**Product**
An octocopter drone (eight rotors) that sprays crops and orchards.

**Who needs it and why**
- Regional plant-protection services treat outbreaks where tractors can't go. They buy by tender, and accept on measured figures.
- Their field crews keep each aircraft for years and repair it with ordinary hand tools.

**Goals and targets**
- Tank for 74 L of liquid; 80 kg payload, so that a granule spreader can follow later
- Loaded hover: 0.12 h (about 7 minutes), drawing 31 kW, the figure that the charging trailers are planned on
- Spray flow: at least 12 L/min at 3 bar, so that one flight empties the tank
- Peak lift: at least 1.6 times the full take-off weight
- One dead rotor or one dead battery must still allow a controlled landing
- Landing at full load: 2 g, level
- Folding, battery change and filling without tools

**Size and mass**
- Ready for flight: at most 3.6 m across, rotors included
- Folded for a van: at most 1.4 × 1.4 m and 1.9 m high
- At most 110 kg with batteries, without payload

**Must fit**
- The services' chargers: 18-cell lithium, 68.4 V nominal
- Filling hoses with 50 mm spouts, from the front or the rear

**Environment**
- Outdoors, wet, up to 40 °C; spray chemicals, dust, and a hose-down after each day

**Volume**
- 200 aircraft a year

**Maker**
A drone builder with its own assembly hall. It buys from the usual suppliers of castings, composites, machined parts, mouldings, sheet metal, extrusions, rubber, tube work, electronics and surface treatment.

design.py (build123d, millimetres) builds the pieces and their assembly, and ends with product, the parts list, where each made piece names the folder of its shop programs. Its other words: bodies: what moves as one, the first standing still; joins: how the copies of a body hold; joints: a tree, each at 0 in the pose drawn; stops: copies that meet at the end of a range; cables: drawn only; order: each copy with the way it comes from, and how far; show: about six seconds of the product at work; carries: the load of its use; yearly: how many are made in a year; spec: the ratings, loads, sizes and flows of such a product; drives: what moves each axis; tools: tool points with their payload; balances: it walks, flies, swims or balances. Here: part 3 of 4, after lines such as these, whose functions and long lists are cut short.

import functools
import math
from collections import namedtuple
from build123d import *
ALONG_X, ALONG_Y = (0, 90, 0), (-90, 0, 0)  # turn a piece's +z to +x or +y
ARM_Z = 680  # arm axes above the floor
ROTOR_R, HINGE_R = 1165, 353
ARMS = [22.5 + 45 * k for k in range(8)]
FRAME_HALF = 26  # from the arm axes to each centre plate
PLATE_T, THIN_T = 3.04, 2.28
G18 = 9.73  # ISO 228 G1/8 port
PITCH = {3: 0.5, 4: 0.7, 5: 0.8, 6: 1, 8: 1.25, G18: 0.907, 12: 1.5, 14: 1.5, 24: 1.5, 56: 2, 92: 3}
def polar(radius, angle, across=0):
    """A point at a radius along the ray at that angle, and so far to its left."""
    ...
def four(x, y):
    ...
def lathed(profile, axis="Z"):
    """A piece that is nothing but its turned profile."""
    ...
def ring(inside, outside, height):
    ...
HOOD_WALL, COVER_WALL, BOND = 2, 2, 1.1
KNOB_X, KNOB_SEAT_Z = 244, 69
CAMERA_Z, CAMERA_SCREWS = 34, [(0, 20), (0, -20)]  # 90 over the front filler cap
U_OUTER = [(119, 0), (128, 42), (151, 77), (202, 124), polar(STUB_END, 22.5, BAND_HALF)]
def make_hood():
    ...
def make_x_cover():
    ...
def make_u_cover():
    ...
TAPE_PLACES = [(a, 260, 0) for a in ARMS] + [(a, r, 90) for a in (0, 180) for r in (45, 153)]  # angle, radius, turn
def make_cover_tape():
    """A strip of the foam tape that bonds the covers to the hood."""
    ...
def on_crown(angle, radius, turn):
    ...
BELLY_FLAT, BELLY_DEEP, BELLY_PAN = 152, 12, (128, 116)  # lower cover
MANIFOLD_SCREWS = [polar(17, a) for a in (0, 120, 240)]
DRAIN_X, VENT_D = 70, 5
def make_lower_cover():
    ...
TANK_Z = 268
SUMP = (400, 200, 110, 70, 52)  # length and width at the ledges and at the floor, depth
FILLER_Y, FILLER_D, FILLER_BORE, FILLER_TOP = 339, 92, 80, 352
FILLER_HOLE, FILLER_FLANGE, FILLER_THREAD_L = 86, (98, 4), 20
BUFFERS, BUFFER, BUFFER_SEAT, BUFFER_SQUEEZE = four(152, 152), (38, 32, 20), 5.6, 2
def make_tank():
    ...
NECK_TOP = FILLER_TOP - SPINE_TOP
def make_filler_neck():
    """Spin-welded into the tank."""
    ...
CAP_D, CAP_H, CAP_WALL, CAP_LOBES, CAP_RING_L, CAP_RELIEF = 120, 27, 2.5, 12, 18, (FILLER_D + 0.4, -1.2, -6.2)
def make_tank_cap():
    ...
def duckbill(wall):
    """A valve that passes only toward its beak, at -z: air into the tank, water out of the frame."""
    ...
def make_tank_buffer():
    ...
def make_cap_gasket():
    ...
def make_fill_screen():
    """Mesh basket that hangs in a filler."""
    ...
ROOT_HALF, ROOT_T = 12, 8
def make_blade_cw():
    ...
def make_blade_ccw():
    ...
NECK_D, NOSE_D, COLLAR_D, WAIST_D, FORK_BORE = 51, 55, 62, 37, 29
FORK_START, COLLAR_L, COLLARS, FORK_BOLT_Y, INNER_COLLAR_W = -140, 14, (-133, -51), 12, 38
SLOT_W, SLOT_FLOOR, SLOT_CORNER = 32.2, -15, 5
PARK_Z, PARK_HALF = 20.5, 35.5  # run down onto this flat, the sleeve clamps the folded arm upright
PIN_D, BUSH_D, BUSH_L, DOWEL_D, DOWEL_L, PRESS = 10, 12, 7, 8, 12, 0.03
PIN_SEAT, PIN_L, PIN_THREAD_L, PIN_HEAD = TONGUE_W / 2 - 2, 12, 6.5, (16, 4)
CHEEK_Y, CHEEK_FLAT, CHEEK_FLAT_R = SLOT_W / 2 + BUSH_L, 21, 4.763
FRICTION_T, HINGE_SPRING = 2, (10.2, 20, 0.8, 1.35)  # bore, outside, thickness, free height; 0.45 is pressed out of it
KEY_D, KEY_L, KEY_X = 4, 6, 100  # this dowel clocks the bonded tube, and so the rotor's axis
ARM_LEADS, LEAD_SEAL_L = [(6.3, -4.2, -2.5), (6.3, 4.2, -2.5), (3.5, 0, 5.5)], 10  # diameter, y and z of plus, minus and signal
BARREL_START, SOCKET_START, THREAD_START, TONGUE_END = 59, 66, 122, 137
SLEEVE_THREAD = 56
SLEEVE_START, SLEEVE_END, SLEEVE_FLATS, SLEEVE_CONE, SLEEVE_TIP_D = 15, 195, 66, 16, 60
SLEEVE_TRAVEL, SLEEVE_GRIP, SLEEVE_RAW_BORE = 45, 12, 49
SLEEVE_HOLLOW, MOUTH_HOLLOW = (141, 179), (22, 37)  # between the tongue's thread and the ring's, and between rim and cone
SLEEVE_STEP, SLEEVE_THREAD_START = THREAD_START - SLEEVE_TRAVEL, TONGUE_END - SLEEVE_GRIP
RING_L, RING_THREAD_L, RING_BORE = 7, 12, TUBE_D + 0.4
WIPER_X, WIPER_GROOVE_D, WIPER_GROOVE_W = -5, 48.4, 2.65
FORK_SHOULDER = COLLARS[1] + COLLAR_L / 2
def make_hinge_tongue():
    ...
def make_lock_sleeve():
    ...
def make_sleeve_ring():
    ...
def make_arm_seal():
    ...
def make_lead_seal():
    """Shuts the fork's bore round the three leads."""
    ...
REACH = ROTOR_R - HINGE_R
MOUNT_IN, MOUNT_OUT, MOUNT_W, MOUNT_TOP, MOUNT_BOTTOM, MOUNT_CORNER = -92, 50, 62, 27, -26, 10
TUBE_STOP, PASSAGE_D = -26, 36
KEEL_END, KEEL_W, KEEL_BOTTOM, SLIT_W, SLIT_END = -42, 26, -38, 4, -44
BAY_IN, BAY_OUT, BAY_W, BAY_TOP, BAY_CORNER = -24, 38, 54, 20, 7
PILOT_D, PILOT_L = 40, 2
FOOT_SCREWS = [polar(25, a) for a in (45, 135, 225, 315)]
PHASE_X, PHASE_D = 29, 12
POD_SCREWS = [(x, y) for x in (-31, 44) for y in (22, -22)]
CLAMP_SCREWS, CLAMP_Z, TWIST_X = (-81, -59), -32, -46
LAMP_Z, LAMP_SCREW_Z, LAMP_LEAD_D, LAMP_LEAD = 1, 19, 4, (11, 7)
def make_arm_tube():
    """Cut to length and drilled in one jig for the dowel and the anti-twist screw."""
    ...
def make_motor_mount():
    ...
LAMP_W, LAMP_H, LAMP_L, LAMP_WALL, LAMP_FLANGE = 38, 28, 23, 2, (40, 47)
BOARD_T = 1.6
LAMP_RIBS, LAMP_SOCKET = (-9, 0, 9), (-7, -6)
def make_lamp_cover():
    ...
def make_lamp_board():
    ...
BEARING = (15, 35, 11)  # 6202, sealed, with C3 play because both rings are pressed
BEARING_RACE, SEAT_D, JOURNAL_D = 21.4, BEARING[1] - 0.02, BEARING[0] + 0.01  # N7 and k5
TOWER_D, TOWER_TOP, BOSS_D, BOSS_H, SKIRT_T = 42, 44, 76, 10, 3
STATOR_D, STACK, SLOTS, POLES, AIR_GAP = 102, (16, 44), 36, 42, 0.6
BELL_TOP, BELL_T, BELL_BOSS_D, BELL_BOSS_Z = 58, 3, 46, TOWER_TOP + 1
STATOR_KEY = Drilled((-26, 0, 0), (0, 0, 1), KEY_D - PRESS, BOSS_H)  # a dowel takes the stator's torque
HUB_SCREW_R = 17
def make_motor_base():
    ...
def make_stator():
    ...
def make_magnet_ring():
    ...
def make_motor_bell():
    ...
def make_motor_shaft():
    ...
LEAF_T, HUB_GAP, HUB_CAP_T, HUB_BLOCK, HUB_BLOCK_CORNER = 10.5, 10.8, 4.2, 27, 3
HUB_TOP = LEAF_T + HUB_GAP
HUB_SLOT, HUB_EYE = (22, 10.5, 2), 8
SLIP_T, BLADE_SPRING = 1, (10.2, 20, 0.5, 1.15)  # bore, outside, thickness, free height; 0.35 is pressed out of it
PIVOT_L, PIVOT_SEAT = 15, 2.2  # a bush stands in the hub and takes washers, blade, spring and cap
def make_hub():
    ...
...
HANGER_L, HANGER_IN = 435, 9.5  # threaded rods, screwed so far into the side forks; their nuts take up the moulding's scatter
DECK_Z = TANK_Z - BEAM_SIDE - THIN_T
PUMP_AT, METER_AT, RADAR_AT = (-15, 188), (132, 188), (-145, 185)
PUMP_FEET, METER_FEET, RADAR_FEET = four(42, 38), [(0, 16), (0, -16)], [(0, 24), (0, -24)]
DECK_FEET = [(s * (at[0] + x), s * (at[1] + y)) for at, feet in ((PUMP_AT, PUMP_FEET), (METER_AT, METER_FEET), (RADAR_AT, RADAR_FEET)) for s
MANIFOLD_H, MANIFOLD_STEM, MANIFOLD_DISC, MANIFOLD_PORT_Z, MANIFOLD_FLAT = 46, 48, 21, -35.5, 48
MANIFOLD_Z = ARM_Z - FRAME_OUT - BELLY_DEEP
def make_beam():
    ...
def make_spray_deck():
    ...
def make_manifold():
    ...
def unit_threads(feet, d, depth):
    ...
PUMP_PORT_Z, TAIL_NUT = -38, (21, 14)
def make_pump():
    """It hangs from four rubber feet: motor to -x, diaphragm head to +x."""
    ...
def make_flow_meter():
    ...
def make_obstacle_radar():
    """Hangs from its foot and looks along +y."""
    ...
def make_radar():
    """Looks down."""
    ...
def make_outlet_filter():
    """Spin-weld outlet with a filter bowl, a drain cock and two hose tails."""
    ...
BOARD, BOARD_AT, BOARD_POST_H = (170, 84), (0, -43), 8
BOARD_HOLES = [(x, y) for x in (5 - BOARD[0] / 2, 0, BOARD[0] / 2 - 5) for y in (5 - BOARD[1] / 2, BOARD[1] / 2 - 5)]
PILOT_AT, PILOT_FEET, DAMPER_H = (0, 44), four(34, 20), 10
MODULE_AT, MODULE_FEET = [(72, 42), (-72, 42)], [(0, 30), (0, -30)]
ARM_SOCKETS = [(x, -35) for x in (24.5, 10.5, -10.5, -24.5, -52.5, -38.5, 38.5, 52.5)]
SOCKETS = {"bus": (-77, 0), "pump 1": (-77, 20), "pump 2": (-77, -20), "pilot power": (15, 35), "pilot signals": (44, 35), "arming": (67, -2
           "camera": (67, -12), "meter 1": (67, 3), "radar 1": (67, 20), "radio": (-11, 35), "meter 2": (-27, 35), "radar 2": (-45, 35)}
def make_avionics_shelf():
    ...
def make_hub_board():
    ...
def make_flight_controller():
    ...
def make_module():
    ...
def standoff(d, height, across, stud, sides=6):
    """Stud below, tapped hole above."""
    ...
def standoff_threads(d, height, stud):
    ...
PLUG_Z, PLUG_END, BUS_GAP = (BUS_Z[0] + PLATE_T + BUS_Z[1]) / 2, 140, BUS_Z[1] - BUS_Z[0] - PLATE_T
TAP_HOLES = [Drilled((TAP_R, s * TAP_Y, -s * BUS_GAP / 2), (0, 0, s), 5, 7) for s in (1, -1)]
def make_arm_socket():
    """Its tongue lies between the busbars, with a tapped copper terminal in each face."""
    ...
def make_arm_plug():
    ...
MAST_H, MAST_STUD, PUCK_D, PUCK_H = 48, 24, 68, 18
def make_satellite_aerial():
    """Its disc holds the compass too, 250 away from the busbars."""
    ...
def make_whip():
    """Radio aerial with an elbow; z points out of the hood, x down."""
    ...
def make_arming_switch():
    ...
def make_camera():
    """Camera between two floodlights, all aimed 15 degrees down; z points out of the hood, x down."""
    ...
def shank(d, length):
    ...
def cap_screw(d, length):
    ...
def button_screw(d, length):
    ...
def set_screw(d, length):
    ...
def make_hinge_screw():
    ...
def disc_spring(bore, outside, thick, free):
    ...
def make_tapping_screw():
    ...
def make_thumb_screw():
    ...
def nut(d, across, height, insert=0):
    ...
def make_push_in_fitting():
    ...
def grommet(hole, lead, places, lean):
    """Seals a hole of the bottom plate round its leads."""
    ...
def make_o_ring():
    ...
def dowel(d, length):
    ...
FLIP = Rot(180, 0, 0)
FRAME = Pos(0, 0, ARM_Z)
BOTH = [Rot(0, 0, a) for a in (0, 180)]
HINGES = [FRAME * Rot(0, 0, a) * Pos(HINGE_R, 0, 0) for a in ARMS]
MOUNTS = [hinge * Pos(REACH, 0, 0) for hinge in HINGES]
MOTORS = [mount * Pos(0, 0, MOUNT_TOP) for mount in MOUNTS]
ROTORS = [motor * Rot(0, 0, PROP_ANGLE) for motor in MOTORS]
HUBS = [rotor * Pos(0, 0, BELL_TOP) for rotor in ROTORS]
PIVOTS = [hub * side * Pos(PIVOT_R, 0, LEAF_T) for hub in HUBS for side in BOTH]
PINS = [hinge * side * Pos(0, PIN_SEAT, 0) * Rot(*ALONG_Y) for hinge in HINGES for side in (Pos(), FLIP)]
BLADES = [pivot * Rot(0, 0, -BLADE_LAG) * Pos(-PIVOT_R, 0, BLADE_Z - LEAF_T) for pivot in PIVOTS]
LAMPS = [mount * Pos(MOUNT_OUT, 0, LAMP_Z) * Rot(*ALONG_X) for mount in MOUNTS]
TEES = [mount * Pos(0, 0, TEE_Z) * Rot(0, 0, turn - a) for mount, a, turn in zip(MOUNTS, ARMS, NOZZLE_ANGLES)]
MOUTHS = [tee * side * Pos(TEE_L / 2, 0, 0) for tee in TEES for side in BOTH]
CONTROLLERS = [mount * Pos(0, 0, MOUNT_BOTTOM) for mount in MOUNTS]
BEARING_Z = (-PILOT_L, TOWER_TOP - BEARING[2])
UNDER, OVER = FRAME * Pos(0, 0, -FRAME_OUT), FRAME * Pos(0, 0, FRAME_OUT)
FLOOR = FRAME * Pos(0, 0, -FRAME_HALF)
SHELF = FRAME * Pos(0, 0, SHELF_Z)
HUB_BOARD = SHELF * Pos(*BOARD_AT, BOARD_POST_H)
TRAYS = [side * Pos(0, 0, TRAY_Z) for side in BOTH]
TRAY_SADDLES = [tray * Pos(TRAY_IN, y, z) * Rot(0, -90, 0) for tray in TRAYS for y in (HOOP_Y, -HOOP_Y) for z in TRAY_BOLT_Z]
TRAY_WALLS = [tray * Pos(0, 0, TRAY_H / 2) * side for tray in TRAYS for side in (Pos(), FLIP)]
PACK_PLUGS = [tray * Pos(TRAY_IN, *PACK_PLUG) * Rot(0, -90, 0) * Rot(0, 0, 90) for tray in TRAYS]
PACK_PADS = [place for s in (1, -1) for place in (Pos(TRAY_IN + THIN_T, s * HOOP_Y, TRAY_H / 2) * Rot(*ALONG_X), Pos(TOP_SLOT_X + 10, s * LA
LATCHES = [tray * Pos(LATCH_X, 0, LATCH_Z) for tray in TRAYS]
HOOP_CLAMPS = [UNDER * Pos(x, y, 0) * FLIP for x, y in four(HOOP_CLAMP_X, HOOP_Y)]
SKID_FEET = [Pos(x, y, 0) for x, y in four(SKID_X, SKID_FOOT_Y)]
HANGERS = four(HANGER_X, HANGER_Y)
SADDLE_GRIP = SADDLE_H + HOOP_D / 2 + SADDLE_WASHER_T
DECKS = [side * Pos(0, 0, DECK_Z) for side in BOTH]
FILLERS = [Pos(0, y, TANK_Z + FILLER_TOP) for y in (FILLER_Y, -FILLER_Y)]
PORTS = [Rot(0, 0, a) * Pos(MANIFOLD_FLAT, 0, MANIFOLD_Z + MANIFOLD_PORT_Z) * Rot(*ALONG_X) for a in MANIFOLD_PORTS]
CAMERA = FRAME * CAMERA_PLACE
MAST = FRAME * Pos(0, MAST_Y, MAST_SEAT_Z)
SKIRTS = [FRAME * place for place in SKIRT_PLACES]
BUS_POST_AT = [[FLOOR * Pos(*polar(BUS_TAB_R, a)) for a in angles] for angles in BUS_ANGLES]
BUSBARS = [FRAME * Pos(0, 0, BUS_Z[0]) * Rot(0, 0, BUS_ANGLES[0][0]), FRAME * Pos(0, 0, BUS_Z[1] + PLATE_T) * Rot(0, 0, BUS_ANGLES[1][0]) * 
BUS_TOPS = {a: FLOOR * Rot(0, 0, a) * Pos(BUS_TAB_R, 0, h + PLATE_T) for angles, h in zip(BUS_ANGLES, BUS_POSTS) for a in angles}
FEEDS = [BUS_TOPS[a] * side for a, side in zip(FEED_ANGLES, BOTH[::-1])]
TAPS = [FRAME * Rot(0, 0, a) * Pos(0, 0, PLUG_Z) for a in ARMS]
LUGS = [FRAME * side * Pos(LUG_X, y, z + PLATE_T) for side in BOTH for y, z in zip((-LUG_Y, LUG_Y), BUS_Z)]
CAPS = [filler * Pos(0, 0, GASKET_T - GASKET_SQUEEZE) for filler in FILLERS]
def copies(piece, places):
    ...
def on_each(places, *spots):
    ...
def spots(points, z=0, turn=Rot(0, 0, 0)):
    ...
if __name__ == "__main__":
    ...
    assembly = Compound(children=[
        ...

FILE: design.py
        *copies(cap_screw(6, 12), on_each([OVER], *spots(FORK_BOLTS)) + on_each([UNDER], *spots(LOWER_BOLTS, 0, FLIP))),  # Fork bolt
        *copies(dowel(DOWEL_D, DOWEL_L), on_each(HINGES, *[side * Pos(COLLARS[0], 0, FRAME_HALF - 9) for side in (Pos(), FLIP)])),  # Fork dowel
        *copies(grommet(*PACK_GROMMET), on_each([UNDER], *[side * Pos(GROMMET_R, 0) for side in BOTH])),  # Grommet
        *copies(grommet(*UNIT_GROMMET), on_each([UNDER * Rot(0, 0, 90)], *[side * Pos(GROMMET_R, 0) for side in BOTH])),  # Small grommet
        *copies(make_rim_seal(), [FLOOR * Rot(0, 0, a - ARMS[0]) for a in ARMS]),  # Rim seal
        *copies(make_arm_seal(), on_each(HINGES, Pos(FORK_SHOULDER, 0, 0) * Rot(0, 0, 90) * Rot(90, 0, 0))),  # Arm seal
        *copies(make_lead_seal(), on_each(HINGES, Pos(-NECK_D / 2 - 1, 0, 0))),  # Lead seal
        *copies(make_hinge_screw(), PINS),  # Hinge screw with thread lock
        *copies(ring(*HINGE_SPRING[:2], FRICTION_T), on_each(PINS, Pos(0, 0, CHEEK_Y - PIN_SEAT))),  # Friction washer
        *copies(disc_spring(*HINGE_SPRING), on_each(PINS, Pos(0, 0, PIN_L - HINGE_SPRING[3]))),  # Hinge disc spring
        *copies(ring(PIN_D + 0.06, BUSH_D + 0.04, BUSH_L), on_each(PINS, Pos(0, 0, SLOT_W / 2 - PIN_SEAT))),  # Hinge bush
        *copies(make_hinge_tongue(), HINGES),  # Hinge tongue
        *copies(make_lock_sleeve(), HINGES),  # Lock sleeve
        *copies(make_sleeve_ring(), on_each(HINGES, Pos(SLEEVE_END, 0, 0))),  # Sleeve ring
        *copies(make_o_ring(), on_each(HINGES, Pos(SLEEVE_END + WIPER_X, 0, 0) * Rot(*ALONG_X))),  # Sleeve O-ring
        *copies(make_arm_tube(), on_each(HINGES, Pos(SOCKET_START, 0, 0))),  # Arm tube
        *copies(dowel(KEY_D, KEY_L), on_each(HINGES, Pos(KEY_X, NECK_D / 2 - 0.2 - KEY_L, 0) * Rot(*ALONG_Y))),  # Tube dowel
        *copies(make_hose_clip(), on_each(HINGES, *[Pos(x, 0, 0) for x in CLIP_X])),  # Hose clip
        *copies(make_motor_mount(), MOUNTS),  # Motor mount
        *copies(cap_screw(5, 25), on_each(MOUNTS, *[Pos(x, KEEL_W / 2, CLAMP_Z) * Rot(*ALONG_Y) for x in CLAMP_SCREWS])),  # Clamp screw
        *copies(set_screw(5, 12), on_each(MOUNTS, Pos(TWIST_X, MOUNT_W / 2, 0) * Rot(*ALONG_Y))),  # Anti-twist screw
        *copies(make_lamp_board(), LAMPS),  # Lamp board
        *copies(make_lamp_cover(), on_each(LAMPS, Pos(0, 0, BOARD_T))),  # Lamp cover
        *copies(button_screw(3, 10), on_each(LAMPS, *spots([(LAMP_SCREW_Z, 0), (-LAMP_SCREW_Z, 0)], BOARD_T + LAMP_WALL))),  # Lamp screw
        *copies(make_motor_base(), MOTORS),  # Motor base
        *copies(cap_screw(5, 16), on_each(MOUNTS, *spots(FOOT_SCREWS, BAY_TOP, FLIP))),  # Motor screw
        *copies(ring(10, PHASE_D - 0.1, BOSS_H + MOUNT_TOP - BAY_TOP), on_each(MOUNTS, Pos(PHASE_X, 0, BAY_TOP))),  # Lead bush
        *copies(make_stator(), MOTORS),  # Motor stator
        *copies(dowel(KEY_D, STACK[0]), on_each(MOTORS, Pos(STATOR_KEY.at))),  # Stator dowel
        *copies(ring(BEARING_RACE + 0.2, *BEARING[1:]), on_each(MOTORS, *[Pos(0, 0, z) for z in BEARING_Z])),  # Bearing outer ring
        *copies(ring(BEARING[0], BEARING_RACE, BEARING[2]), on_each(ROTORS, *[Pos(0, 0, z) for z in BEARING_Z])),  # Bearing inner ring
        *copies(make_motor_shaft(), ROTORS),  # Motor shaft
        *copies(make_motor_bell(), ROTORS),  # Motor bell
        *copies(make_magnet_ring(), ROTORS),  # Magnet ring
        *copies(ring(15.1, 21, BELL_BOSS_Z - TOWER_TOP), on_each(ROTORS, Pos(0, 0, TOWER_TOP))),  # Bearing shim
        *copies(ring(15.2, 19, BEARING_Z[1] - BEARING_Z[0] - BEARING[2]), on_each(ROTORS, Pos(0, 0, BEARING_Z[0] + BEARING[2]))),  # Bearing spacer
        *copies(ring(6.4, 18, 1.6), on_each(ROTORS, Pos(0, 0, -PILOT_L) * FLIP)),  # Shaft washer
        *copies(cap_screw(6, 12), on_each(ROTORS, Pos(0, 0, -PILOT_L - 1.6) * FLIP)),  # Shaft screw with thread lock
        *copies(make_hub(), HUBS),  # Hub
        *copies(make_hub_cap(), on_each(HUBS, Pos(0, 0, HUB_TOP))),  # Hub cap
        *copies(button_screw(5, 35), on_each(HUBS, *spots([(HUB_SCREW_R, 0), (-HUB_SCREW_R, 0)], HUB_TOP + HUB_CAP_T - HUB_SLOT[2]))),  # Hub screw with thread lock
        *copies(make_pivot_bush(), on_each(PIVOTS, Pos(0, 0, -PIVOT_SEAT))),  # Pivot bush
        *copies(button_screw(6, 25), on_each(PIVOTS, Pos(0, 0, HUB_GAP + HUB_CAP_T))),  # Blade screw with thread lock
        *copies(ring(*BLADE_SPRING[:2], SLIP_T), on_each(PIVOTS, Pos(), Pos(0, 0, SLIP_T + ROOT_T))),  # Blade washer
        *copies(disc_spring(*BLADE_SPRING), on_each(PIVOTS, Pos(0, 0, HUB_GAP - BLADE_SPRING[3]))),  # Blade disc spring
        *copies(make_blade_ccw(), [b for k, b in enumerate(BLADES) if k // 2 % 2 == 0]),  # Propeller blade CCW
        *copies(make_blade_cw(), [b for k, b in enumerate(BLADES) if k // 2 % 2 == 1]),  # Propeller blade CW
        *copies(make_speed_controller(), CONTROLLERS),  # Speed controller
        *copies(esc_plug(*POWER_WAY), CONTROLLERS),  # Controller plug
        *copies(esc_plug(*PHASE_WAY), CONTROLLERS),  # Phase plug
        *copies(make_pod(), on_each(MOUNTS, Pos(0, 0, POD_Z))),  # Pod
        *copies(cap_screw(4, 16), on_each(MOUNTS, *spots(POD_SCREWS, POD_Z - POD_FLANGE_T, FLIP))),  # Pod screw
        *copies(make_drop_post(), on_each(MOUNTS, Pos(0, 0, POST_Z))),  # Drop post
        *copies(button_screw(6, 12), on_each(MOUNTS, Pos(0, 0, POST_Z + POD_FLOOR))),  # Post screw
        *copies(make_push_in_fitting(), on_each(MOUNTS, Pos(-POST_HEX / 2, 0, POST_Z + PORT_Z) * Rot(0, -90, 0))),  # Post fitting
        *copies(nut(POST_THREAD, *SEAL_NUT), on_each(TEES, Pos(0, 0, TEE_BOSS_H))),  # Swivel nut
        *copies(make_nozzle_tee(), TEES),  # Nozzle tee
        *copies(make_nozzle(), MOUTHS),  # Nozzle
        *copies(nut(TEE_THREAD, *NOZZLE_NUT), on_each(MOUTHS, Rot(*ALONG_X))),  # Nozzle nut
        FRAME * make_hood(),  # Hood-1
        *copies(make_cover_tape(), [FRAME * on_crown(*place) for place in TAPE_PLACES]),  # Cover tape
        FRAME * make_x_cover(),  # X cover-1
        *copies(make_u_cover(), on_each([FRAME], *BOTH)),  # U cover
        *copies(make_hood_post(), on_each([OVER], *spots(SPACERS[6:] + [KEY_POST]))),  # Hood post
        *copies(set_screw(5, 25), on_each([OVER], *spots(SPACERS[6:], 11))),  # Hood post stud
        *copies(make_thumb_screw(), on_each([FRAME], *spots(SPACERS[6:], KNOB_SEAT_Z))),  # Hood knob
        MAST * make_satellite_aerial(),  # Satellite aerial-1
        MAST * Pos(0, 0, -HOOD_WALL) * FLIP * nut(12, 18, 6),  # Aerial nut-1
        *copies(make_whip(), SKIRTS[:2]),  # Radio whip
        SKIRTS[2] * make_arming_switch(),  # Arming switch-1
        *copies(nut(6, 10, 3), on_each(SKIRTS[:2], Pos(0, 0, -HOOD_WALL) * FLIP) + SKIRTS[2:]),  # Panel nut
        UNDER * FLIP * make_lower_cover(),  # Lower cover-1
        UNDER * Pos(DRAIN_X, 0, -BELLY_DEEP) * duckbill(HOOD_WALL),  # Drain valve-1
        *copies(make_leg_socket(), on_each(BOTH, Pos(0, LEG_Y, LEG_Z))),  # Leg socket
        *copies(make_skid(), BOTH),  # Skid
        *copies(make_skid_foot(), SKID_FEET),  # Skid foot
        *copies(saddle_washer(SKID_D), on_each(SKID_FEET, Pos(0, 0, SKID_Z) * Rot(0, 0, 90))),  # Foot washer
        *copies(button_screw(6, 40), on_each(SKID_FEET, Pos(0, 0, SKID_FOOT_H + SKID_D + SADDLE_WASHER_T))),  # Foot bolt
        *copies(cap_screw(6, 50), on_each([FLOOR], *spots(LEG_BOLTS))),  # Leg bolt
        *copies(nut(6, 10, 5.2, 1.8), on_each([UNDER], *spots(LEG_BOLTS, -SOCKET_SIDE, FLIP))),  # Leg nut
        CAMERA * make_camera(),  # Camera-1
        *copies(button_screw(3, 6), on_each([CAMERA], *spots(CAMERA_SCREWS, -HOOD_WALL, FLIP))),  # Camera screw
        *copies(make_tray_hoop(), spots([(0, HOOP_Y), (0, -HOOP_Y)])),  # Tray hoop
        *copies(make_tube_plug(), spots(four(HOOP_X, HOOP_Y), HOOP_PATH[0][2])),  # Tube plug
        *copies(make_hoop_clamp(), HOOP_CLAMPS),  # Hoop clamp
        *copies(button_screw(5, 12), on_each([FLOOR], *spots(HOOP_SCREWS))),  # Hoop clamp screw
        *copies(make_hoop_cap(), on_each(HOOP_CLAMPS, Pos(0, 0, SADDLE_H))),  # Hoop cap
        *copies(button_screw(5, 16), on_each([UNDER], *spots(HOOP_SCREWS, -HOOP_CLAMP_H - HOOP_CLAMP_GAP - HOOP_CAP_EAR, FLIP))),  # Hoop cap screw
        *copies(make_saddle(), TRAY_SADDLES),  # Saddle
        *copies(button_screw(6, 50), on_each(TRAY_SADDLES, Pos(0, 0, -THIN_T) * FLIP)),  # Saddle bolt
        *copies(saddle_washer(HOOP_D), on_each(TRAY_SADDLES, Pos(0, 0, SADDLE_H))),  # Saddle washer
        *copies(nut(6, 10, 5.2, 1.8), on_each(TRAY_SADDLES, Pos(0, 0, SADDLE_GRIP))),  # Saddle nut
        *copies(make_battery_tray(), TRAYS),  # Battery tray
        *copies(make_tray_wall(), TRAY_WALLS),  # Tray wall
        *copies(make_tray_rivet(), on_each(TRAY_WALLS, *spots(TRAY_RIVETS, TRAY_H / 2), *spots(TRAY_RIVETS, -TRAY_H / 2, FLIP))),  # Tray rivet
        *copies(make_pack_pad(), on_each(TRAYS, *PACK_PADS)),  # Pack pad
        *copies(make_latch_block(), LATCHES),  # Latch block
        *copies(button_screw(4, 10), on_each(TRAYS, *[Pos(hole.at) * Rot(*ALONG_X) for hole in TRAY_HOLES])),  # Latch screw
        *copies(make_latch_body(), on_each(LATCHES, FLIP)),  # Latch body
        *copies(make_latch_pin(), on_each(LATCHES, FLIP)),  # Latch pin
        *copies(make_battery(), on_each(TRAYS, Pos(PACK_X, 0, THIN_T))),  # Battery
        *copies(make_battery_plug(), PACK_PLUGS),  # Battery plug
        *copies(button_screw(4, 8), on_each(PACK_PLUGS, *spots([(0, PLUG_SCREW_Z), (0, -PLUG_SCREW_Z)], -THIN_T, FLIP))),  # Plug screw
        Pos(0, 0, TANK_Z) * make_tank(),  # Tank-1
        *copies(make_filler_neck(), on_each(FILLERS, Pos(0, 0, -NECK_TOP))),  # Filler neck
        *copies(make_fill_screen(), FILLERS),  # Fill screen
        *copies(make_cap_gasket(), FILLERS),  # Cap gasket
        *copies(make_tank_cap(), CAPS),  # Tank cap
        *copies(duckbill(CAP_WALL), CAPS),  # Cap vent
        Pos(0, 0, TANK_Z - SUMP[4]) * make_outlet_filter(),  # Outlet filter-1
        *copies(make_tank_buffer(), on_each([UNDER], *spots(BUFFERS))),  # Tank buffer
        *copies(cap_screw(6, 20), on_each([UNDER], *spots(BUFFERS, -BUFFER_SEAT, FLIP))),  # Buffer screw
        *copies(nut(6, 10, 5.2, 1.8), on_each([FLOOR], *spots(BUFFERS))),  # Buffer nut
        *copies(lathed(shank(6, HANGER_L) + [(0, 0)]), on_each([FLOOR], *spots(HANGERS, HANGER_IN))),  # Hanger
        *copies(nut(6, 10, 5.2), on_each([UNDER], *spots(HANGERS, 0, FLIP))),  # Hanger nut
        *copies(make_beam(), spots([(0, HANGER_Y), (0, -HANGER_Y)], TANK_Z - BEAM_SIDE / 2)),  # Tank beam
        *copies(ring(6.4, 18, 1.6), spots(HANGERS, TANK_Z - BEAM_SIDE, FLIP)),  # Beam washer
        *copies(nut(6, 10, 5.2, 1.8), spots(HANGERS, TANK_Z - BEAM_SIDE - 1.6, FLIP)),  # Beam nut
        DECKS[0] * make_spray_deck(),  # Spray deck-1
        *copies(make_tapping_screw(), on_each(DECKS, *spots([(x, HANGER_Y) for x in DECK_SCREW_X], 0, FLIP))),  # Deck screw
        *copies(make_pump(), on_each(DECKS, Pos(*PUMP_AT))),  # Pump
        *copies(make_flow_meter(), on_each(DECKS, Pos(*METER_AT))),  # Flow meter
        DECKS[0] * Pos(*RADAR_AT) * make_obstacle_radar(),  # Obstacle radar-1
        DECKS[1] * Pos(*RADAR_AT) * make_radar(),  # Radar-1
        *copies(button_screw(4, 10), spots(DECK_FEET, DECK_Z + THIN_T)),  # Unit screw
        Pos(0, 0, MANIFOLD_Z) * make_manifold(),  # Manifold-1
        *copies(make_push_in_fitting(), PORTS),  # Manifold fitting
        *copies(button_screw(4, 12), spots(MANIFOLD_SCREWS, MANIFOLD_Z + HOOD_WALL)),  # Manifold screw
        *copies(make_busbar(), BUSBARS),  # Busbar
        *copies(make_insulator(BUS_POSTS[0]), BUS_POST_AT[0]),  # Short insulator
        *copies(make_insulator(BUS_POSTS[1]), BUS_POST_AT[1]),  # Long insulator
        *copies(button_screw(4, 8), [place * Pos(0, 0, FEED_T * (a in FEED_ANGLES)) for a, place in BUS_TOPS.items()] + on_each([UNDER], *spots(BUS_FEET, 0, FLIP))),  # Busbar screw
        FEEDS[0] * feed_terminal(FEED_END[0], 4, FEED_LIFT[0]),  # Feed terminal-1
        FEEDS[1] * feed_terminal(FEED_END[1], 11, FEED_LIFT[1]),  # Feed fuse-1
        *copies(make_clinch_nut(), on_each(LUGS, Pos(0, 0, -PLATE_T) * FLIP)),  # Lug nut
        *copies(make_cable_lug(), LUGS),  # Cable lug
        *copies(cap_screw(6, 12), on_each(LUGS, Pos(0, 0, LUG_T))),  # Lug screw
        *copies(make_arm_socket(), TAPS),  # Arm socket
        *copies(button_screw(5, 8), on_each(TAPS, *[side * Pos(TAP_R, -TAP_Y, BUS_GAP / 2 + PLATE_T) for side in (FLIP, Pos())])),  # Socket screw
        *copies(make_arm_plug(), TAPS),  # Arm plug
        OVER * make_avionics_shelf(),  # Avionics shelf-1
        HUB_BOARD * make_hub_board(),  # Hub board-1
        *copies(standoff(3, BOARD_POST_H, 5.5, 6), on_each([SHELF * Pos(*BOARD_AT)], *spots(BOARD_HOLES))),  # Board standoff
        *copies(button_screw(3, 6), on_each([HUB_BOARD], *spots(BOARD_HOLES, BOARD_T))),  # Board screw
        *copies(standoff(3, DAMPER_H, 10, 6, 0), on_each([SHELF * Pos(*PILOT_AT)], *spots(PILOT_FEET))),  # Damper
        SHELF * Pos(*PILOT_AT, DAMPER_H) * make_flight_controller(),  # Flight controller-1
        SHELF * Pos(*MODULE_AT[0]) * make_module(),  # Satellite receiver-1
        SHELF * Pos(*MODULE_AT[1]) * make_module(),  # Radio-1
        *copies(button_screw(3, 8), on_each([SHELF * Pos(*PILOT_AT)], *spots(PILOT_FEET, DAMPER_H + 3))),  # Avionics screw
        *copies(button_screw(3, 6), on_each([SHELF * Pos(*m) for m in MODULE_AT], *spots(MODULE_FEET, 3))),  # Module screw
    ])


# ---- the product
def at(place, x=0, y=0, z=0):
    return [round(v, 3) for v in (place * Pos(x, y, z)).position]


def way(place, x=0, y=0, z=0):
    return [round(v, 5) for v in ((place * Pos(x, y, z)).position - place.position).normalized()]


def of(piece, k, count=1):
    """The copies of a piece on arm k."""
    return [f"{piece}-{k * count + j + 1}" for j in range(count)]


def first(piece, count, start=0):
    return [f"{piece}-{j + 1}" for j in range(start, start + count)]


def blade_name(k, j):
    return f"Propeller blade {'CW' if k % 2 else 'CCW'}-{k // 2 * 2 + j + 1}"


def made(folder, material, finish, *threads):
    return {"folder": folder, "material": material, "finish": finish, **({"threads": [t for group in threads for t in group]} if threads else {})}


def unit(name, material, finish, grams, *threads):
    return {"bought": name, "material": material, "finish": finish, "grams": grams, **({"threads": [t for group in threads for t in group]} if threads else {})}


def fastener(name):
    return {"bought": name, "finish": "stainless steel"}


def thread(male, d, start, end, pitch=None):
    return [{"male": male, "d": d, "pitch": pitch or PITCH[d], "from": list(start), "to": list(end)}]


AL, AL7, SHEET = "aluminium 6061-T6", "aluminium 7075-T6", "aluminium 5052-H32"
BLACK, GREY, SILVER = "#1b1c1e anodised", "#44484a anodised", "#cfd1d8 paint"
FITTING = unit("push-in fitting G1/8, 8 mm tube, straight, with O-ring, 10 bar", "stainless steel", "black plastic", 16, thread(True, G18, (0, 0, 0), (0, 0, -6)))
BLADE_KIT = "carbon laminate folding propeller blade 34 x 14 with bonded steel eye 10 x 8, balanced pair, 5500 rpm, "
LATCH = "index plunger M12x1.5, pin 6, travel 6, no rest position"
MOTOR_KIT = "frameless brushless outrunner motor 10228, 100 KV, 68.4 V, 10 N m, 18 N m peak, sensorless"
POWER_PLUG = "keyed two-pole power plug and socket with M5 busbar terminals, 100 A, 200 A peak, 80 V"

# Screws named so, and the lower cover's, come with a locking patch. Other screws in metal threads get liquid thread lock, but for the knobs and those that bear on ASA or PC.
# The nylon-insert nuts through tubes are drawn to 2 N m only: those joints bear on their bolts and saddles, not on friction.
PIECES = {
    "Bottom plate": made("bottom_plate", AL7, BLACK), "Top plate": made("top_plate", AL7, BLACK), "Frame spacer": made("frame_spacer", AL, "aluminium"),
    "Root fork": made("root_fork", AL7, BLACK), "Arm seal": made("arm_seal", "rubber EPDM", "black rubber"), "Rim seal": made("rim_seal", "rubber EPDM", "black rubber"),
    "Hinge tongue": made("hinge_tongue", AL7, BLACK, thread(True, SLEEVE_THREAD, (THREAD_START, 0, 0), (TONGUE_END, 0, 0))),
    "Lock sleeve": made("lock_sleeve", "aluminium 6063-T6", "#2a2c2e anodised",
                        *[thread(False, SLEEVE_THREAD, (a, 0, 0), (b, 0, 0)) for a, b in ((SLEEVE_THREAD_START, SLEEVE_HOLLOW[0]), (SLEEVE_HOLLOW[1], SLEEVE_END))]),
    "Sleeve ring": made("sleeve_ring", AL, "#1f6fd0 anodised", thread(True, SLEEVE_THREAD, (-RING_THREAD_L, 0, 0), (-3.15, 0, 0))),
    "Motor mount": made("motor_mount", AL, GREY), "Lamp cover": made("lamp_cover", "PC", "#26282b plastic"), "Lamp board": made("lamp_board", "FR4", "black plastic"),
    "Motor base": made("motor_base", AL, GREY), "Motor bell": made("motor_bell", AL, GREY), "Motor shaft": made("motor_shaft", "stainless steel 420", "stainless steel"),
    "Hub": made("hub", AL7, GREY), "Hub cap": made("hub_cap", AL7, GREY),
    "Pivot bush": made("pivot_bush", "stainless steel 420", "stainless steel"),
    "Pod": made("pod", "aluminium 6063-T6", BLACK),
    "Drop post": made("drop_post", AL, BLACK, thread(True, POST_THREAD, (0, 0, POST_THREAD_L - POST_L), (0, 0, -POST_L))),
    "Nozzle tee": made("nozzle_tee", "PP-GF30", "black plastic", thread(False, POST_THREAD, (0, 0, TEE_BOSS_H), (0, 0, 10)),
                       *[thread(False, TEE_THREAD, (s * TEE_L / 2, 0, 0), (s * (TEE_L / 2 - TEE_THREAD_L), 0, 0)) for s in (1, -1)]),
    "Hood": made("hood", "ASA", "#35383a plastic"), "X cover": made("x_cover", "ASA", SILVER), "U cover": made("u_cover", "ASA", SILVER),
    "Lower cover": made("lower_cover", "ASA", "#35383a plastic"), "Hood post": made("hood_post", AL, "aluminium"),
    "Leg socket": made("leg_socket", AL, BLACK), "Skid": made("skid", AL, "aluminium"), "Tray hoop": made("tray_hoop", AL, BLACK), "Saddle": made("saddle", "aluminium 6063-T6", BLACK),
    "Hoop clamp": made("hoop_clamp", "aluminium 6063-T6", BLACK), "Hoop cap": made("hoop_cap", "aluminium 6063-T6", BLACK),
    "Battery tray": made("battery_tray", SHEET, BLACK), "Tray wall": made("tray_wall", SHEET, BLACK), "Latch block": made("latch_block", AL, BLACK),
    "Tank": made("tank", "HDPE", "#e2e2e0 plastic"),
    "Filler neck": made("filler_neck", "HDPE", "#e2e2e0 plastic", thread(True, FILLER_D, (0, 0, NECK_TOP - FILLER_THREAD_L), (0, 0, NECK_TOP))),
    "Tank cap": made("tank_cap", "PP", "#4a4e50 plastic", thread(False, FILLER_D, (0, 0, CAP_RELIEF[2]), (0, 0, -CAP_RING_L))),
    "Cap gasket": made("cap_gasket", "rubber EPDM", "black rubber"),
    "Tank beam": made("tank_beam", AL, BLACK), "Spray deck": made("spray_deck", SHEET, BLACK),

    "Manifold": made("manifold", "acetal (POM)", "black plastic"), "Busbar": made("busbar", "copper", "orange paint"),
    "Avionics shelf": made("avionics_shelf", SHEET, "aluminium"), "Hub board": made("hub_board", "FR4", "green plastic"),
    **{name: fastener(size) for size, names in {
        "ISO7380 M3x6": ["Board screw", "Module screw", "Camera screw"], "ISO7380 M3x8": ["Avionics screw"], "ISO7380 M3x10": ["Lamp screw"],
        "ISO7380 M4x8": ["Busbar screw", "Plug screw"], "ISO7380 M4x10": ["Unit screw", "Latch screw"], "ISO7380 M4x12": ["Manifold screw"], "ISO7380 M5x8": ["Socket screw"],
        "ISO7380 M5x12": ["Spacer screw", "Hoop clamp screw"], "ISO7380 M5x16": ["Lower cover screw", "Shelf screw", "Hoop cap screw"], "ISO7380 M5x35": ["Hub screw with thread lock"],
        "ISO7380 M6x12": ["Post screw"], "ISO7380 M6x25": ["Blade screw with thread lock"], "ISO7380 M6x40": ["Foot bolt"], "ISO7380 M6x50": ["Saddle bolt"],
        "ISO4762 M4x16": ["Pod screw"], "ISO4762 M5x16": ["Motor screw"], "ISO4762 M5x25": ["Clamp screw"], "ISO4762 M6x12": ["Fork bolt", "Shaft screw with thread lock", "Lug screw"],
        "ISO4762 M6x20": ["Buffer screw"], "ISO4762 M6x50": ["Leg bolt"], "ISO4026 M5x12": ["Anti-twist screw"], "ISO4026 M5x25": ["Hood post stud"], f"ROD M6x{HANGER_L}": ["Hanger"],
        "ISO4032 M6": ["Hanger nut"], "ISO7040 M6": ["Leg nut", "Saddle nut", "Buffer nut", "Beam nut"], "ISO4035 M12x1": ["Aerial nut"], "ISO4035 M6x0.75": ["Panel nut"],
        "ISO2338 4x6": ["Tube dowel"], "ISO2338 4x16": ["Stator dowel"], "ISO2338 8x12": ["Fork dowel"], "CLINCH M6": ["Lug nut"], "TAPPING 4.2x9.5": ["Deck screw"],
        "BEARING 6202-2RS C3": ["Bearing outer ring", "Bearing inner ring"]}.items() for name in names},
    "Sleeve O-ring": {"bought": "ORING 45x2", "material": "rubber NBR", "finish": "black rubber"},
    "Grommet": {**unit("slit sealing grommet for a 40 mm hole, two cables of 15, 3 mm panel", "rubber EPDM", "black rubber", 12), "flexible": True},
    "Small grommet": {**unit("slit sealing grommet for a 22 mm hole, three cables of 4.5, 3 mm panel", "rubber EPDM", "black rubber", 5), "flexible": True},
    "Lead seal": unit("slit multi-hole sealing insert for a 29 mm bore, cables 2 x 6.3 and 3.5", "rubber EPDM", "black rubber", 7),
    "Hinge screw with thread lock": unit("low-head precision shoulder screw 10 x 12, M8 x 6.5", "stainless steel 17-4 PH", "blackened steel", 15, thread(True, 8, (0, 0, 0), (0, 0, -PIN_THREAD_L))),
    "Compression limiter": unit("headed compression limiter M5, sleeve 5.3 x 8 x 2, head 14 x 1", "aluminium", "aluminium", 0.5),
    "Friction washer": unit("fibre friction washer 10.2 x 20 x 2", "phenolic laminate", "black plastic", 0.7),
    "Hinge disc spring": {**unit("disc spring DIN 2093 B, 20 x 10.2 x 0.8, 748 N", "stainless spring steel", "blackened steel", 1.5), "flexible": True},
    **{f"Propeller blade {hand}": unit(BLADE_KIT + hand, "carbon fibre", "#121314 plastic", 76) for hand in ("CCW", "CW")},
    "Hinge bush": unit("fibre-filled polymer plain bush 10 x 12 x 7, 80 MPa", "PA6-GF30", "grey plastic", 0.4),
    "Arm tube": unit("carbon fibre tube 45 x 41, cut to 720", "carbon fibre", "#19191b plastic", 300),
    "Hose clip": unit("adhesive hose clip for 8 mm hose", "PA6", "black plastic", 2.5),
    "Motor stator": unit(MOTOR_KIT, "electrical steel and copper", "copper", 980), "Magnet ring": unit(MOTOR_KIT, "steel and NdFeB", GREY, 470),
    "Bearing shim": unit("shim ring 15 x 21 x 1, steel, DIN 988", "steel", "bright steel", 1.3),
    "Bearing spacer": unit("spacer bush 15.2 x 19 x 24", "aluminium", "aluminium", 6.6),  # chosen 0.02 under the length that takes up both bearings' play, which preloads them
    "Blade disc spring": {**unit("disc spring DIN 2093 C, 20 x 10.2 x 0.5, 254 N", "stainless spring steel", "stainless steel", 0.9), "flexible": True},
    "Swivel nut": unit("sealing lock nut M14 x 1.5 with a polyamide ring that seals thread and face", "stainless steel", "stainless steel", 21,
                       thread(False, POST_THREAD, (0, 0, 0), (0, 0, SEAL_NUT[1]))),
    "Nozzle nut": unit("sealing lock nut M24 x 1.5 with an FKM ring that seals thread and face", "acetal (POM)", "black plastic", 3.2, thread(False, TEE_THREAD, (0, 0, 0), (0, 0, NOZZLE_NUT[1]))),
    "Saddle washer": unit("saddle washer M6 for 22 mm tube", "aluminium", BLACK, 1.5), "Foot washer": unit("saddle washer M6 for 32 mm tube", "aluminium", "aluminium", 1.4),
    "Skid foot": unit("rubber saddle foot for 32 mm tube, 30 x 28, M6 insert, 110 N/mm", "rubber CR", "black rubber", 27, thread(False, 6, (0, 0, SKID_FOOT_H), (0, 0, SKID_FOOT_H - 9))),
    "Tank buffer": unit("rubber foot 38 x 20, screw hole M6, 36 kg", "rubber", "black rubber", 23),
    "Tray rivet": {**unit("blind rivet 4 x 8, dome, aluminium, grip 3 to 5", "aluminium AlMg3.5", BLACK, 0.7), "set": True},
    "Latch body": unit(LATCH, "stainless steel", "stainless steel", 16, thread(True, 12, (0, 0, -1), (0, 0, -LATCH_THREAD_L))), "Latch pin": unit(LATCH, "stainless steel", "black plastic", 16),
    "Feed terminal": unit("insulated ring terminal 1.5 mm2, M4", "copper, tinned", "tin", 0.8),
    "Feed fuse": unit("bolt-on fuse 10 A, 250 V DC, breaks 20 kA, M4 tongue and flying lead", "copper and ceramic", "black plastic", 12),
    "Cable lug": unit("tubular cable lug 70 mm2, M6", "copper, tinned", "tin", 26),
    **{name: {**unit("duckbill valve for a 5 mm hole", "rubber FKM", "black rubber", 0.4), "flexible": True} for name in ("Cap vent", "Drain valve")},
    "Lead bush": unit("nylon cable bush 10 x 12 x 17", "PA6", "black plastic", 0.7),
    "Cover tape": unit("double-sided acrylic foam tape 19 x 1.1, cut to 90", "foam", "grey rubber", 1.4),
    "Pack pad": unit("adhesive EPDM foam strip 15 x 6 with slip film, cut to 40", "foam", "black rubber", 0.6),
    "Tube plug": unit("ribbed tube end plug for 22 x 2 tube", "LDPE", "black plastic", 2),
    **{name: unit("large washer ISO7093 M6", "stainless steel", "stainless steel", 2.8) for name in ("Shaft washer", "Beam washer")},
    "Blade washer": unit("hard thrust washer 10.2 x 20 x 1", "stainless steel", "stainless steel", 1.8),
    "Speed controller": unit("potted brushless speed controller 18S, 68.4 V, 120 A, 200 A peak, IP67, with keyed sockets", "aluminium", BLACK, 210),
    "Controller plug": unit("keyed latching plug, two poles of 100 A, 200 A peak, and three signal pins", "copper and PA6", "yellow plastic", 14),
    "Phase plug": unit("keyed latching three-pole motor plug, 120 A, 200 A peak", "copper and PA6", "yellow plastic", 12),
    "Post fitting": FITTING, "Manifold fitting": FITTING, "Hood knob": unit("knurled thumb screw M5 x 12, head 20", "aluminium", GREY, 8, thread(True, 5, (0, 0, 0), (0, 0, -12))),
    "Nozzle": unit("flat fan spray nozzle 110-025 with drip valve, M24 x 1.5 swivel stud", "acetal (POM)", "black plastic", 45, thread(True, TEE_THREAD, (10, 0, 0), (-NOZZLE_STUD, 0, 0))),
    "Satellite aerial": unit("RTK satellite antenna with three-axis compass, 5 V, on a mast, M12 x 1", "ASA", "#44484a plastic", 105, thread(True, 12, (0, 0, 0), (0, 0, -MAST_STUD), 1)),
    "Radio whip": unit("2.4 GHz whip antenna with elbow, bulkhead mount", "TPE", "black plastic", 9, thread(True, 6, (0, 0, 0), (0, 0, -7), 0.75)),
    "Arming switch": unit("sealed toggle switch M6, on-off, the motor stop", "steel", "black plastic", 5, thread(True, 6, (0, 0, -HOOD_WALL), (0, 0, 7), 0.75)),
    "Camera": unit("FPV camera with two floodlights, 12 V 6 W, IP67, with panel gasket", "aluminium", BLACK, 85, *[thread(False, 3, (x, y, 0), (x, y, 5)) for x, y in CAMERA_SCREWS]),
    "Battery": unit("lithium battery pack 18S 68.4 V 30 Ah, 25 C, with BMS, protection, thermistor, output switch and 500 A slow fuse", "PC", "#f4f4f4 plastic", 13300),
    "Battery plug": unit("floating blind-mate battery plug, two poles, 500 A, 700 A peak, 100 V", "copper and PA6", "black plastic", 150,
                         *[thread(False, 4, (0, y, 0), (0, y, 8)) for y in (PLUG_SCREW_Z, -PLUG_SCREW_Z)]),
    "Fill screen": unit("tank filler strainer basket, 30 mesh", "PP", "white plastic", 28),
    "Outlet filter": unit("spin-weld tank outlet with self-closing 50 mesh filter bowl, drain cock and two 13 mm hose tails with clamp nuts", "HDPE", "black plastic", 75),
    "Pump": unit("brushless diaphragm pump 24 to 80 V 60 W, 8 L/min, 5 bar, IP67, hose tails with clamp nuts", "PA6", "black plastic", 685, unit_threads(PUMP_FEET, 4, 9)),
    "Flow meter": unit("magnetic flow meter 0.3 to 10 L/min, 12 V, IP67, 8 mm push-in ports", "PA6", "black plastic", 110, unit_threads(METER_FEET, 4, 9)),
    "Radar": unit("77 GHz terrain radar, 12 V 2.5 W, IP67", "PC", "#35383a plastic", 130, unit_threads(RADAR_FEET, 4, 9)),
    "Obstacle radar": unit("77 GHz forward obstacle radar, 12 V 2.5 W, IP67", "PC", "#35383a plastic", 130, unit_threads(RADAR_FEET, 4, 9)),
    **{f"{word} insulator": unit(f"insulating standoff M4 x {height}, with two brass inserts", "PA6-GF30", "#b0281e plastic", grams,
                                 thread(False, 4, (0, 0, 0), (0, 0, INSERT_L)), thread(False, 4, (0, 0, height), (0, 0, height - INSERT_L)))
       for word, height, grams in zip(("Short", "Long"), BUS_POSTS, (3.5, 5))},
    "Arm socket": unit(POWER_PLUG, "copper and PA6", "yellow plastic", 22, *[thread(False, 5, h.at, tuple(Vector(h.at) + Vector(h.along) * h.depth)) for h in TAP_HOLES]),
    "Arm plug": unit(POWER_PLUG, "copper and PA6", "yellow plastic", 20),
    "Board standoff": unit("hexagon standoff M3 x 8, male-female", "brass", "nickel", 1.6, standoff_threads(3, BOARD_POST_H, 6)),
    "Damper": unit("rubber buffer mount 10 x 10 M3, stud and tapped hole", "rubber NR", "black rubber", 2.5, standoff_threads(3, DAMPER_H, 6)),
    "Flight controller": unit("flight controller with IMU and barometer, 5 V 3 W", "aluminium", "#b0281e paint", 90),
    "Satellite receiver": unit("RTK satellite receiver module, 5 V 1 W", "aluminium", BLACK, 45), "Radio": unit("2.4 GHz radio link module, 12 V 3 W", "aluminium", BLACK, 45),
}

FOLD, BLADE_STOPS = 90, [(-88.5, 99.7), (-90.9, 97.3)]  # of the anticlockwise and the clockwise blades
SLEEVE_TURN, SLEEVE_PARK = (360 * travel / PITCH[SLEEVE_THREAD] for travel in (SLEEVE_TRAVEL, PARK_Z - SLEEVE_START))
ARM_PIECES = {"Hinge tongue": 1, "Hinge screw with thread lock": 2, "Hinge disc spring": 2, "Arm tube": 1, "Tube dowel": 1, "Hose clip": 2, "Motor mount": 1, "Clamp screw": 2, "Anti-twist screw": 1,
              "Lamp board": 1, "Lamp cover": 1, "Lamp screw": 2, "Stator dowel": 1, "Controller plug": 1, "Phase plug": 1, "Nozzle nut": 2,
              "Motor base": 1, "Motor screw": 4, "Lead bush": 1, "Motor stator": 1, "Bearing outer ring": 2, "Speed controller": 1, "Pod": 1, "Pod screw": 4, "Drop post": 1, "Post screw": 1,
              "Post fitting": 1, "Swivel nut": 1, "Nozzle tee": 1, "Nozzle": 2}
ROTOR_PIECES = {"Motor bell": 1, "Motor shaft": 1, "Magnet ring": 1, "Bearing inner ring": 2, "Bearing shim": 1, "Bearing spacer": 1, "Shaft washer": 1, "Shaft screw with thread lock": 1, "Hub": 1, "Hub cap": 1,
                "Hub screw with thread lock": 2, "Pivot bush": 2, "Blade screw with thread lock": 2, "Blade washer": 4, "Blade disc spring": 2}
# The sleeve holds its arm at both ends of the fold: open on the fork's cone, upright on the fork's flat. Near upright the friction washers keep it; further down a hand carries it.
bodies, joints, stops, joins, drives = {"frame": ["Bottom plate-1"]}, [], [], [], []
for k, (hinge, motor) in enumerate(zip(HINGES, MOTORS)):
    n = k + 1
    bodies[f"arm {n}"] = [c for piece, count in ARM_PIECES.items() for c in of(piece, k, count)]
    bodies[f"sleeve {n}"] = [f"Lock sleeve-{n}", f"Sleeve ring-{n}", f"Sleeve O-ring-{n}"]
    bodies[f"rotor {n}"] = [c for piece, count in ROTOR_PIECES.items() for c in of(piece, k, count)]
    joints += [{"name": f"fold {n}", "type": "hinge", "on": "frame", "moves": f"arm {n}", "at": at(hinge), "axis": way(hinge, y=-1), "range": [0, FOLD], "after": {f"lock {n}": SLEEVE_TURN},
                "holds_by": [f"Lock sleeve-{n}", f"Root fork-{n}"]},
               {"name": f"lock {n}", "type": "screw", "on": f"arm {n}", "moves": f"sleeve {n}", "at": at(hinge, THREAD_START), "axis": way(hinge, 1), "pitch": PITCH[SLEEVE_THREAD],
                "range": [0, SLEEVE_TURN], "comes_out": True, "holds_by": [f"Sleeve O-ring-{n}", f"Arm tube-{n}"]},
               {"name": f"rotor {n}", "type": "hinge", "on": f"arm {n}", "moves": f"rotor {n}", "at": at(motor), "axis": [0, 0, 1]}]
    stops += [{"joint": f"fold {n}", "at": angle, "between": [f"Hinge tongue-{n}", f"Root fork-{n}"]} for angle in (0, FOLD)]
    drives.append({"joint": f"rotor {n}", "by": [f"Motor stator-{n}", f"Magnet ring-{n}"], "rated": 10, "peak": 18, "speed": 5150 * 6, "brake": False})
    for j, side in enumerate("ab"):
        bodies[f"blade {n}{side}"] = [blade_name(k, j)]
        joints.append({"name": f"blade {n}{side}", "type": "hinge", "on": f"rotor {n}", "moves": f"blade {n}{side}", "at": at(PIVOTS[2 * k + j]), "axis": [0, 0, 1], "range": list(BLADE_STOPS[k % 2]),
                       "holds_by": [of("Blade washer", k, 4)[2 * j + 1], blade_name(k, j)]})
        stops += [{"joint": f"blade {n}{side}", "at": angle, "between": [blade_name(k, j), f"Hub-{n}"]} for angle in BLADE_STOPS[k % 2]]
        joins += [[of("Hinge bush", k, 2)[j], f"Root fork-{n}", "press"], [of("Hose clip", k, 2)[j], f"Arm tube-{n}", "glue"], [of("Bearing outer ring", k, 2)[j], f"Motor base-{n}", "press"],
                  [of("Bearing inner ring", k, 2)[j], f"Motor shaft-{n}", "press"], [of("Pivot bush", k, 2)[j], f"Hub-{n}", "press"], [of("Fork dowel", k, 2)[j], f"Root fork-{n}", "press"]]
    joins += [[f"Tube dowel-{n}", f"Hinge tongue-{n}", "press"], [f"Arm tube-{n}", f"Hinge tongue-{n}", "glue"], [f"Motor mount-{n}", f"Arm tube-{n}", "clamp"],
              [f"Motor stator-{n}", f"Motor base-{n}", "glue"], [f"Magnet ring-{n}", f"Motor bell-{n}", "press"], [f"Motor shaft-{n}", f"Motor bell-{n}", "press"],
              [f"Arm seal-{n}", f"Root fork-{n}", "glue"], [f"Lead bush-{n}", f"Motor base-{n}", "glue"], [f"Stator dowel-{n}", f"Motor base-{n}", "press"],
              [f"Lead seal-{n}", f"Root fork-{n}", "press"], [f"Rim seal-{n}", "Bottom plate-1", "glue"],
              *[[f"{plug}-{n}", f"Speed controller-{n}", "press"] for plug in ("Controller plug", "Phase plug")]]
for k, tray in enumerate(TRAYS):
    n = k + 1
    bodies[f"pack {n}"], bodies[f"latch {n}"] = [f"Battery-{n}"], [f"Latch pin-{n}"]
    joints += [{"name": f"latch {n}", "type": "slide", "on": "frame", "moves": f"latch {n}", "at": at(LATCHES[k]), "axis": [0, 0, -1], "range": [0, LATCH_TRAVEL]},
               {"name": f"pack {n}", "type": "slide", "on": "frame", "moves": f"pack {n}", "at": at(tray, PACK_X, 0, THIN_T), "axis": way(tray, 1), "range": [-PACK_OVERRUN, TRAY_OUT - TRAY_IN],
                "comes_out": True, "after": {f"latch {n}": LATCH_TRAVEL}, "holds_by": [f"Latch pin-{n}", f"Battery-{n}"]}]
    stops.append({"joint": f"pack {n}", "at": -PACK_OVERRUN, "between": [f"Battery-{n}", f"Battery plug-{n}"]})
for j, (angle, radius, turn) in enumerate(TAPE_PLACES):
    x = polar(radius, angle)[0]
    joins += [[f"Cover tape-{j + 1}", other, "glue"] for other in ("Hood-1", "X cover-1" if abs(x) < U_OUTER[0][0] else "U cover-1" if x > 0 else "U cover-2")]
joins += [["Outlet filter-1", "Tank-1", "weld"], *[[f"Lug nut-{j + 1}", f"Busbar-{j % 2 + 1}", "press"] for j in range(4)],
          *[[f"Pack pad-{j + 1}", f"Battery tray-{j // 4 + 1}", "glue"] for j in range(8)], *[[f"Tube plug-{j + 1}", f"Tray hoop-{j // 2 + 1}", "press"] for j in range(4)],
          *[[f"Filler neck-{n}", "Tank-1", "weld"] for n in (1, 2)], *[[c, "Bottom plate-1", "snap"] for c in first("Grommet", 2) + first("Small grommet", 2)],
          *[[f"Cap gasket-{n}", f"Tank cap-{n}", "press"] for n in (1, 2)], *[[f"Hoop cap-{j + 1}", f"Tray hoop-{j // 2 + 1}", "clamp"] for j in range(4)]]

# Supply rails
#   68.4 V (75.6 V full): two packs, each with its own output switch and 500 A slow fuse, through a 500 A plug and 70 mm2 silicone leads to lugs on the two coated busbars.
#     Each pack gives 225 A in a loaded hover, 450 A if it is alone, and 620 A for seconds with all motors at their peak.
#   Arms: busbars, keyed plug, 2 x 8 AWG silicone in black braid (56 A in hover, 155 A for seconds) to each speed controller's plug, and 3 x 10 AWG from a second plug to its stator.
#   Hub board: two short leads from ring terminals, with a 10 A fuse at the plus bar. On the board five fuses that break 1500 A feed the five branches below.
#   Pumps: 68.4 V, 1 A each, on a larger plug than any 12 V unit's.
#   12 V, 2 x 1 A: lamps and camera on one rail (0.85 A); radars, flow meters and radio on the other (0.76 A).
#   5 V, 2 x 1 A from two regulators, each behind its own fuse: flight controller, and from it satellite receiver and compass.
# Signals: the flight controller's eight throttle lines pass a buffer on the hub board, which the arming switch enables; open, no motor starts.
#   In the air the flight controller holds the buffer on, so that a broken switch lead drops nothing. The remote's stop cuts the motors, the packs' switches the supply.
#   Each arm's signal cable carries throttle, ground and the lamp's 12 V. Radars, flow meters and pumps talk to the flight controller over CAN, the compass over a lead of its own.
#   The camera has a video lead to the radio. The motors are sensorless and have no brake.
RED, LEAD, HOSE = "red rubber", "black rubber", "#dfe6e8 plastic"


def route(place, body, *points):
    """Points of a cable, each (x, y, z) and its direction, in a place's coordinates."""
    return [[body, at(place, *p[:3]), way(place, *p[3:])] for p in points]


def cable(d, finish, *parts):
    return {"d": d, "finish": finish, "through": [point for part in parts for point in part]}


def along_arm(k, lead):
    """Through the fork's seal, between the hinge screws and down the tube to the controller's plug. The waves give the 70 that plugging takes."""
    d, y, z = ARM_LEADS[lead]
    near = 0.8 * y
    return (route(HINGES[k], "frame", *[(x, y, z, 1, 0, 0) for x in (FORK_START, -NECK_D / 2 - LEAD_SEAL_L - 1, -NECK_D / 2 - 1)])
            + route(HINGES[k], f"arm {k + 1}", (22, near, z, 1, 0, 0), (SOCKET_START, near, z, 1, 0, 0), *[(x, near, z + 12 * (-1) ** j, 1, 0, 0) for j, x in enumerate(range(130, 740, 50))])
            + route(MOUNTS[k], f"arm {k + 1}", (TUBE_STOP - 6, near, z, 1, 0, 0))
            + route(CONTROLLERS[k], f"arm {k + 1}", (ESC_SOCKET_X - ESC_PLUG_L, POWER_WAY[0] + 1.8 * y, ESC_H + ESC_PLUG_H / 2, 1, 0, 0)))


def socket(name):
    return route(HUB_BOARD, "frame", (*SOCKETS[name], BOARD_T, 0, 0, 1))


cables = []
for k, (hinge, mount) in enumerate(zip(HINGES, MOUNTS)):
    arm = f"arm {k + 1}"
    for lead, z in enumerate((5.5, -5.5)):
        cables.append(cable(ARM_LEADS[lead][0], LEAD, route(hinge, "frame", (PLUG_END - HINGE_R, 0, PLUG_Z + z, 1, 0, 0)), along_arm(k, lead)))
    x, y = ARM_SOCKETS[k][0] + BOARD_AT[0], ARM_SOCKETS[k][1] + BOARD_AT[1]
    ex, ey = polar(116, ARMS[k], 8)
    cables.append(cable(ARM_LEADS[2][0], LEAD, route(HUB_BOARD, "frame", (*ARM_SOCKETS[k], BOARD_T, 0, 0, 1)), route(FRAME, "frame", ((x + ex) / 2, (y + ey) / 2, 78, ex - x, ey - y, 0), (ex, ey, 32, 0, 0, -1)),
                        route(hinge, "frame", (150 - HINGE_R, 10, 10, 1, 0, -0.1)), along_arm(k, 2)))
    low, plug = MOUNT_BOTTOM + ESC_H + ESC_PLUG_H / 2, ESC_SOCKET_X - ESC_PLUG_L
    for dy, (x, y, z) in zip((-6, 0, 6), ((PHASE_X - 1.3, -2.25, 24), (PHASE_X - 1.3, 2.25, 24), (PHASE_X + 2.6, 0, STACK[0]))):
        lane = PHASE_WAY[0] + dy
        cables.append(cable(4.4, LEAD, route(mount, arm, (plug, lane, low, -1, 0, 0), (-16, lane, 2.5, 0, 0, 1), (-3, lane, 11.5, 1, 0, 0), (x - 12, 0.7 * lane, 10.5, 1, -0.7, 0),
                                             (x, y, BAY_TOP, 0, 0, 1), (x, y, MOUNT_TOP + z, 0, 0, 1))))
    cables.append(cable(2.4, LEAD, route(mount, arm, (BAY_OUT - 9, LAMP_LEAD[0], MOUNT_BOTTOM + ESC_H + ESC_PLUG_H, 0, 0, 1), (BAY_OUT - 2, LAMP_LEAD[0], LAMP_Z + LAMP_LEAD[1], 1, 0, 0),
                                         (MOUNT_OUT + 6, LAMP_LEAD[0], LAMP_Z + LAMP_LEAD[1], 1, 0, 0)),
                        route(LAMPS[k], arm, (LAMP_SOCKET[0], 2.5, 14.5, 0, -1, 0), (*LAMP_SOCKET, 6, 0, 0, -1), (*LAMP_SOCKET, BOARD_T, 0, 0, -1))))
    port_z = MANIFOLD_Z + MANIFOLD_PORT_Z - ARM_Z  # the hose hangs in a loop under the hinge: 700 to the first clip, where the raised arm takes 675
    cables.append(cable(HOSE_D, HOSE, route(hinge, "frame", (MANIFOLD_FLAT + 10 - HINGE_R, 0, port_z, 1, 0, 0), (-85, 0, port_z, 1, 0, 0), (-45, 0, port_z - 36, 0.4, 0, -1)),
                        route(hinge, arm, (15, 0, -178, 1, 0, 0), (85, 0, -105, 0.5, 0, 1), (160, 0, -44, 1, 0, 0), (245, 0, -41, 1, 0, 0), *[(x + dx, 0, HOSE_Z, 1, 0, 0) for x in CLIP_X for dx in (-10, 10)],
                              (REACH - 50, 0, POST_Z + PORT_Z, 1, 0, 0), (REACH - POST_HEX / 2 - 10, 0, POST_Z + PORT_Z, 1, 0, 0))))
for n, side in enumerate(BOTH):
    px, py, pz = TRAY_IN - PLUG_BACK, PACK_PLUG[0], TRAY_Z + PACK_PLUG[1]
    for finish, s, lug in ((LEAD, -1, LUGS[2 * n]), (RED, 1, LUGS[2 * n + 1])):
        y = s * PACK_GROMMET[2][1]
        cables.append(cable(PACK_GROMMET[1], finish, route(side, "frame", (px, py, pz + 14 * s, -1, 0, 0), (318, -122, 462 + 14 * s, -1, 0.5, 0.8), (284, -92 + 9 * s, 545, -0.1, 0.2, 1),
                                                           (243, -48 + 12 * s, 592, -0.6, 0.75, 0.35)),
                            route(UNDER * side, "frame", (GROMMET_R, y, PLATE_T / 2, -PACK_GROMMET[3], 0, 1)),
                            route(lug, "frame", (LUG_END, 0, LUG_TUBE / 2, -1, 0, 0))))
    z = DECK_Z + PUMP_PORT_Z
    cables += [cable(16, HOSE, route(side, "frame", (0, 36, TANK_Z - SUMP[4] - 16, 0, 1, 0), (PUMP_AT[0] + 34, PUMP_AT[1] - 42, z, 0, 1, 0))),
               cable(HOSE_D, HOSE, route(side, "frame", (PUMP_AT[0] + 68, PUMP_AT[1], z, 1, 0, 0), (METER_AT[0] - 34, METER_AT[1], z, 1, 0, 0))),
               cable(HOSE_D, HOSE, route(side, "frame", (METER_AT[0] + 34, METER_AT[1], z, 1, 0, 0), (250, 140, z, 0.6, -0.8, 0), (280, 98, 275, 0, 0, 1), (280, 92, 550, 0, 0, 1),
                                         (240, 52, MANIFOLD_Z + MANIFOLD_PORT_Z - 3, -0.8, -0.6, 0), (120, 0, MANIFOLD_Z + MANIFOLD_PORT_Z, -1, 0, 0), (MANIFOLD_FLAT + 10, 0, MANIFOLD_Z + MANIFOLD_PORT_Z, -1, 0, 0)))]
    for j, (plug, end) in enumerate(((f"pump {n + 1}", (PUMP_AT[0] - 45, PUMP_AT[1] + 28, z)), (f"meter {n + 1}", (METER_AT[0], METER_AT[1] + 22, z + 20)), (f"radar {n + 1}", (RADAR_AT[0] + 15, RADAR_AT[1] + 34, DECK_Z - 9)))):
        s, dx = (1 if end[0] > 0 else -1), 6 * (j - 1)
        x, y = SOCKETS[plug][0] + BOARD_AT[0], SOCKETS[plug][1] + BOARD_AT[1]
        ex, ey = at(side, dx, 108)[:2]
        cables.append(cable(4.5, LEAD, socket(plug), route(FRAME, "frame", ((x + ex) / 2, (y + ey) / 2, 80, ex - x, ey - y, 0)),
                            route(side, "frame", (dx, 108, 712, 0, 0, -1), (dx + 14 * s, 141, 690, 0, 1, 0), (dx, 190, 660, 0, 0, -1), (dx, 190, 630, 0, 0, -1), (s * 45, 205, 597, s, 0.5, 0),
                                  (s * (78 + 3 * j), 250, 590, 0.2 * s, 1, -0.2), (s * (78 + 3 * j), 268, 555, 0, 0, -1), (s * (78 + 3 * j), 268, 290, 0, 0, -1), (*end, 0, -1, 0))))
PILOT = SHELF * Pos(*PILOT_AT, DAMPER_H)
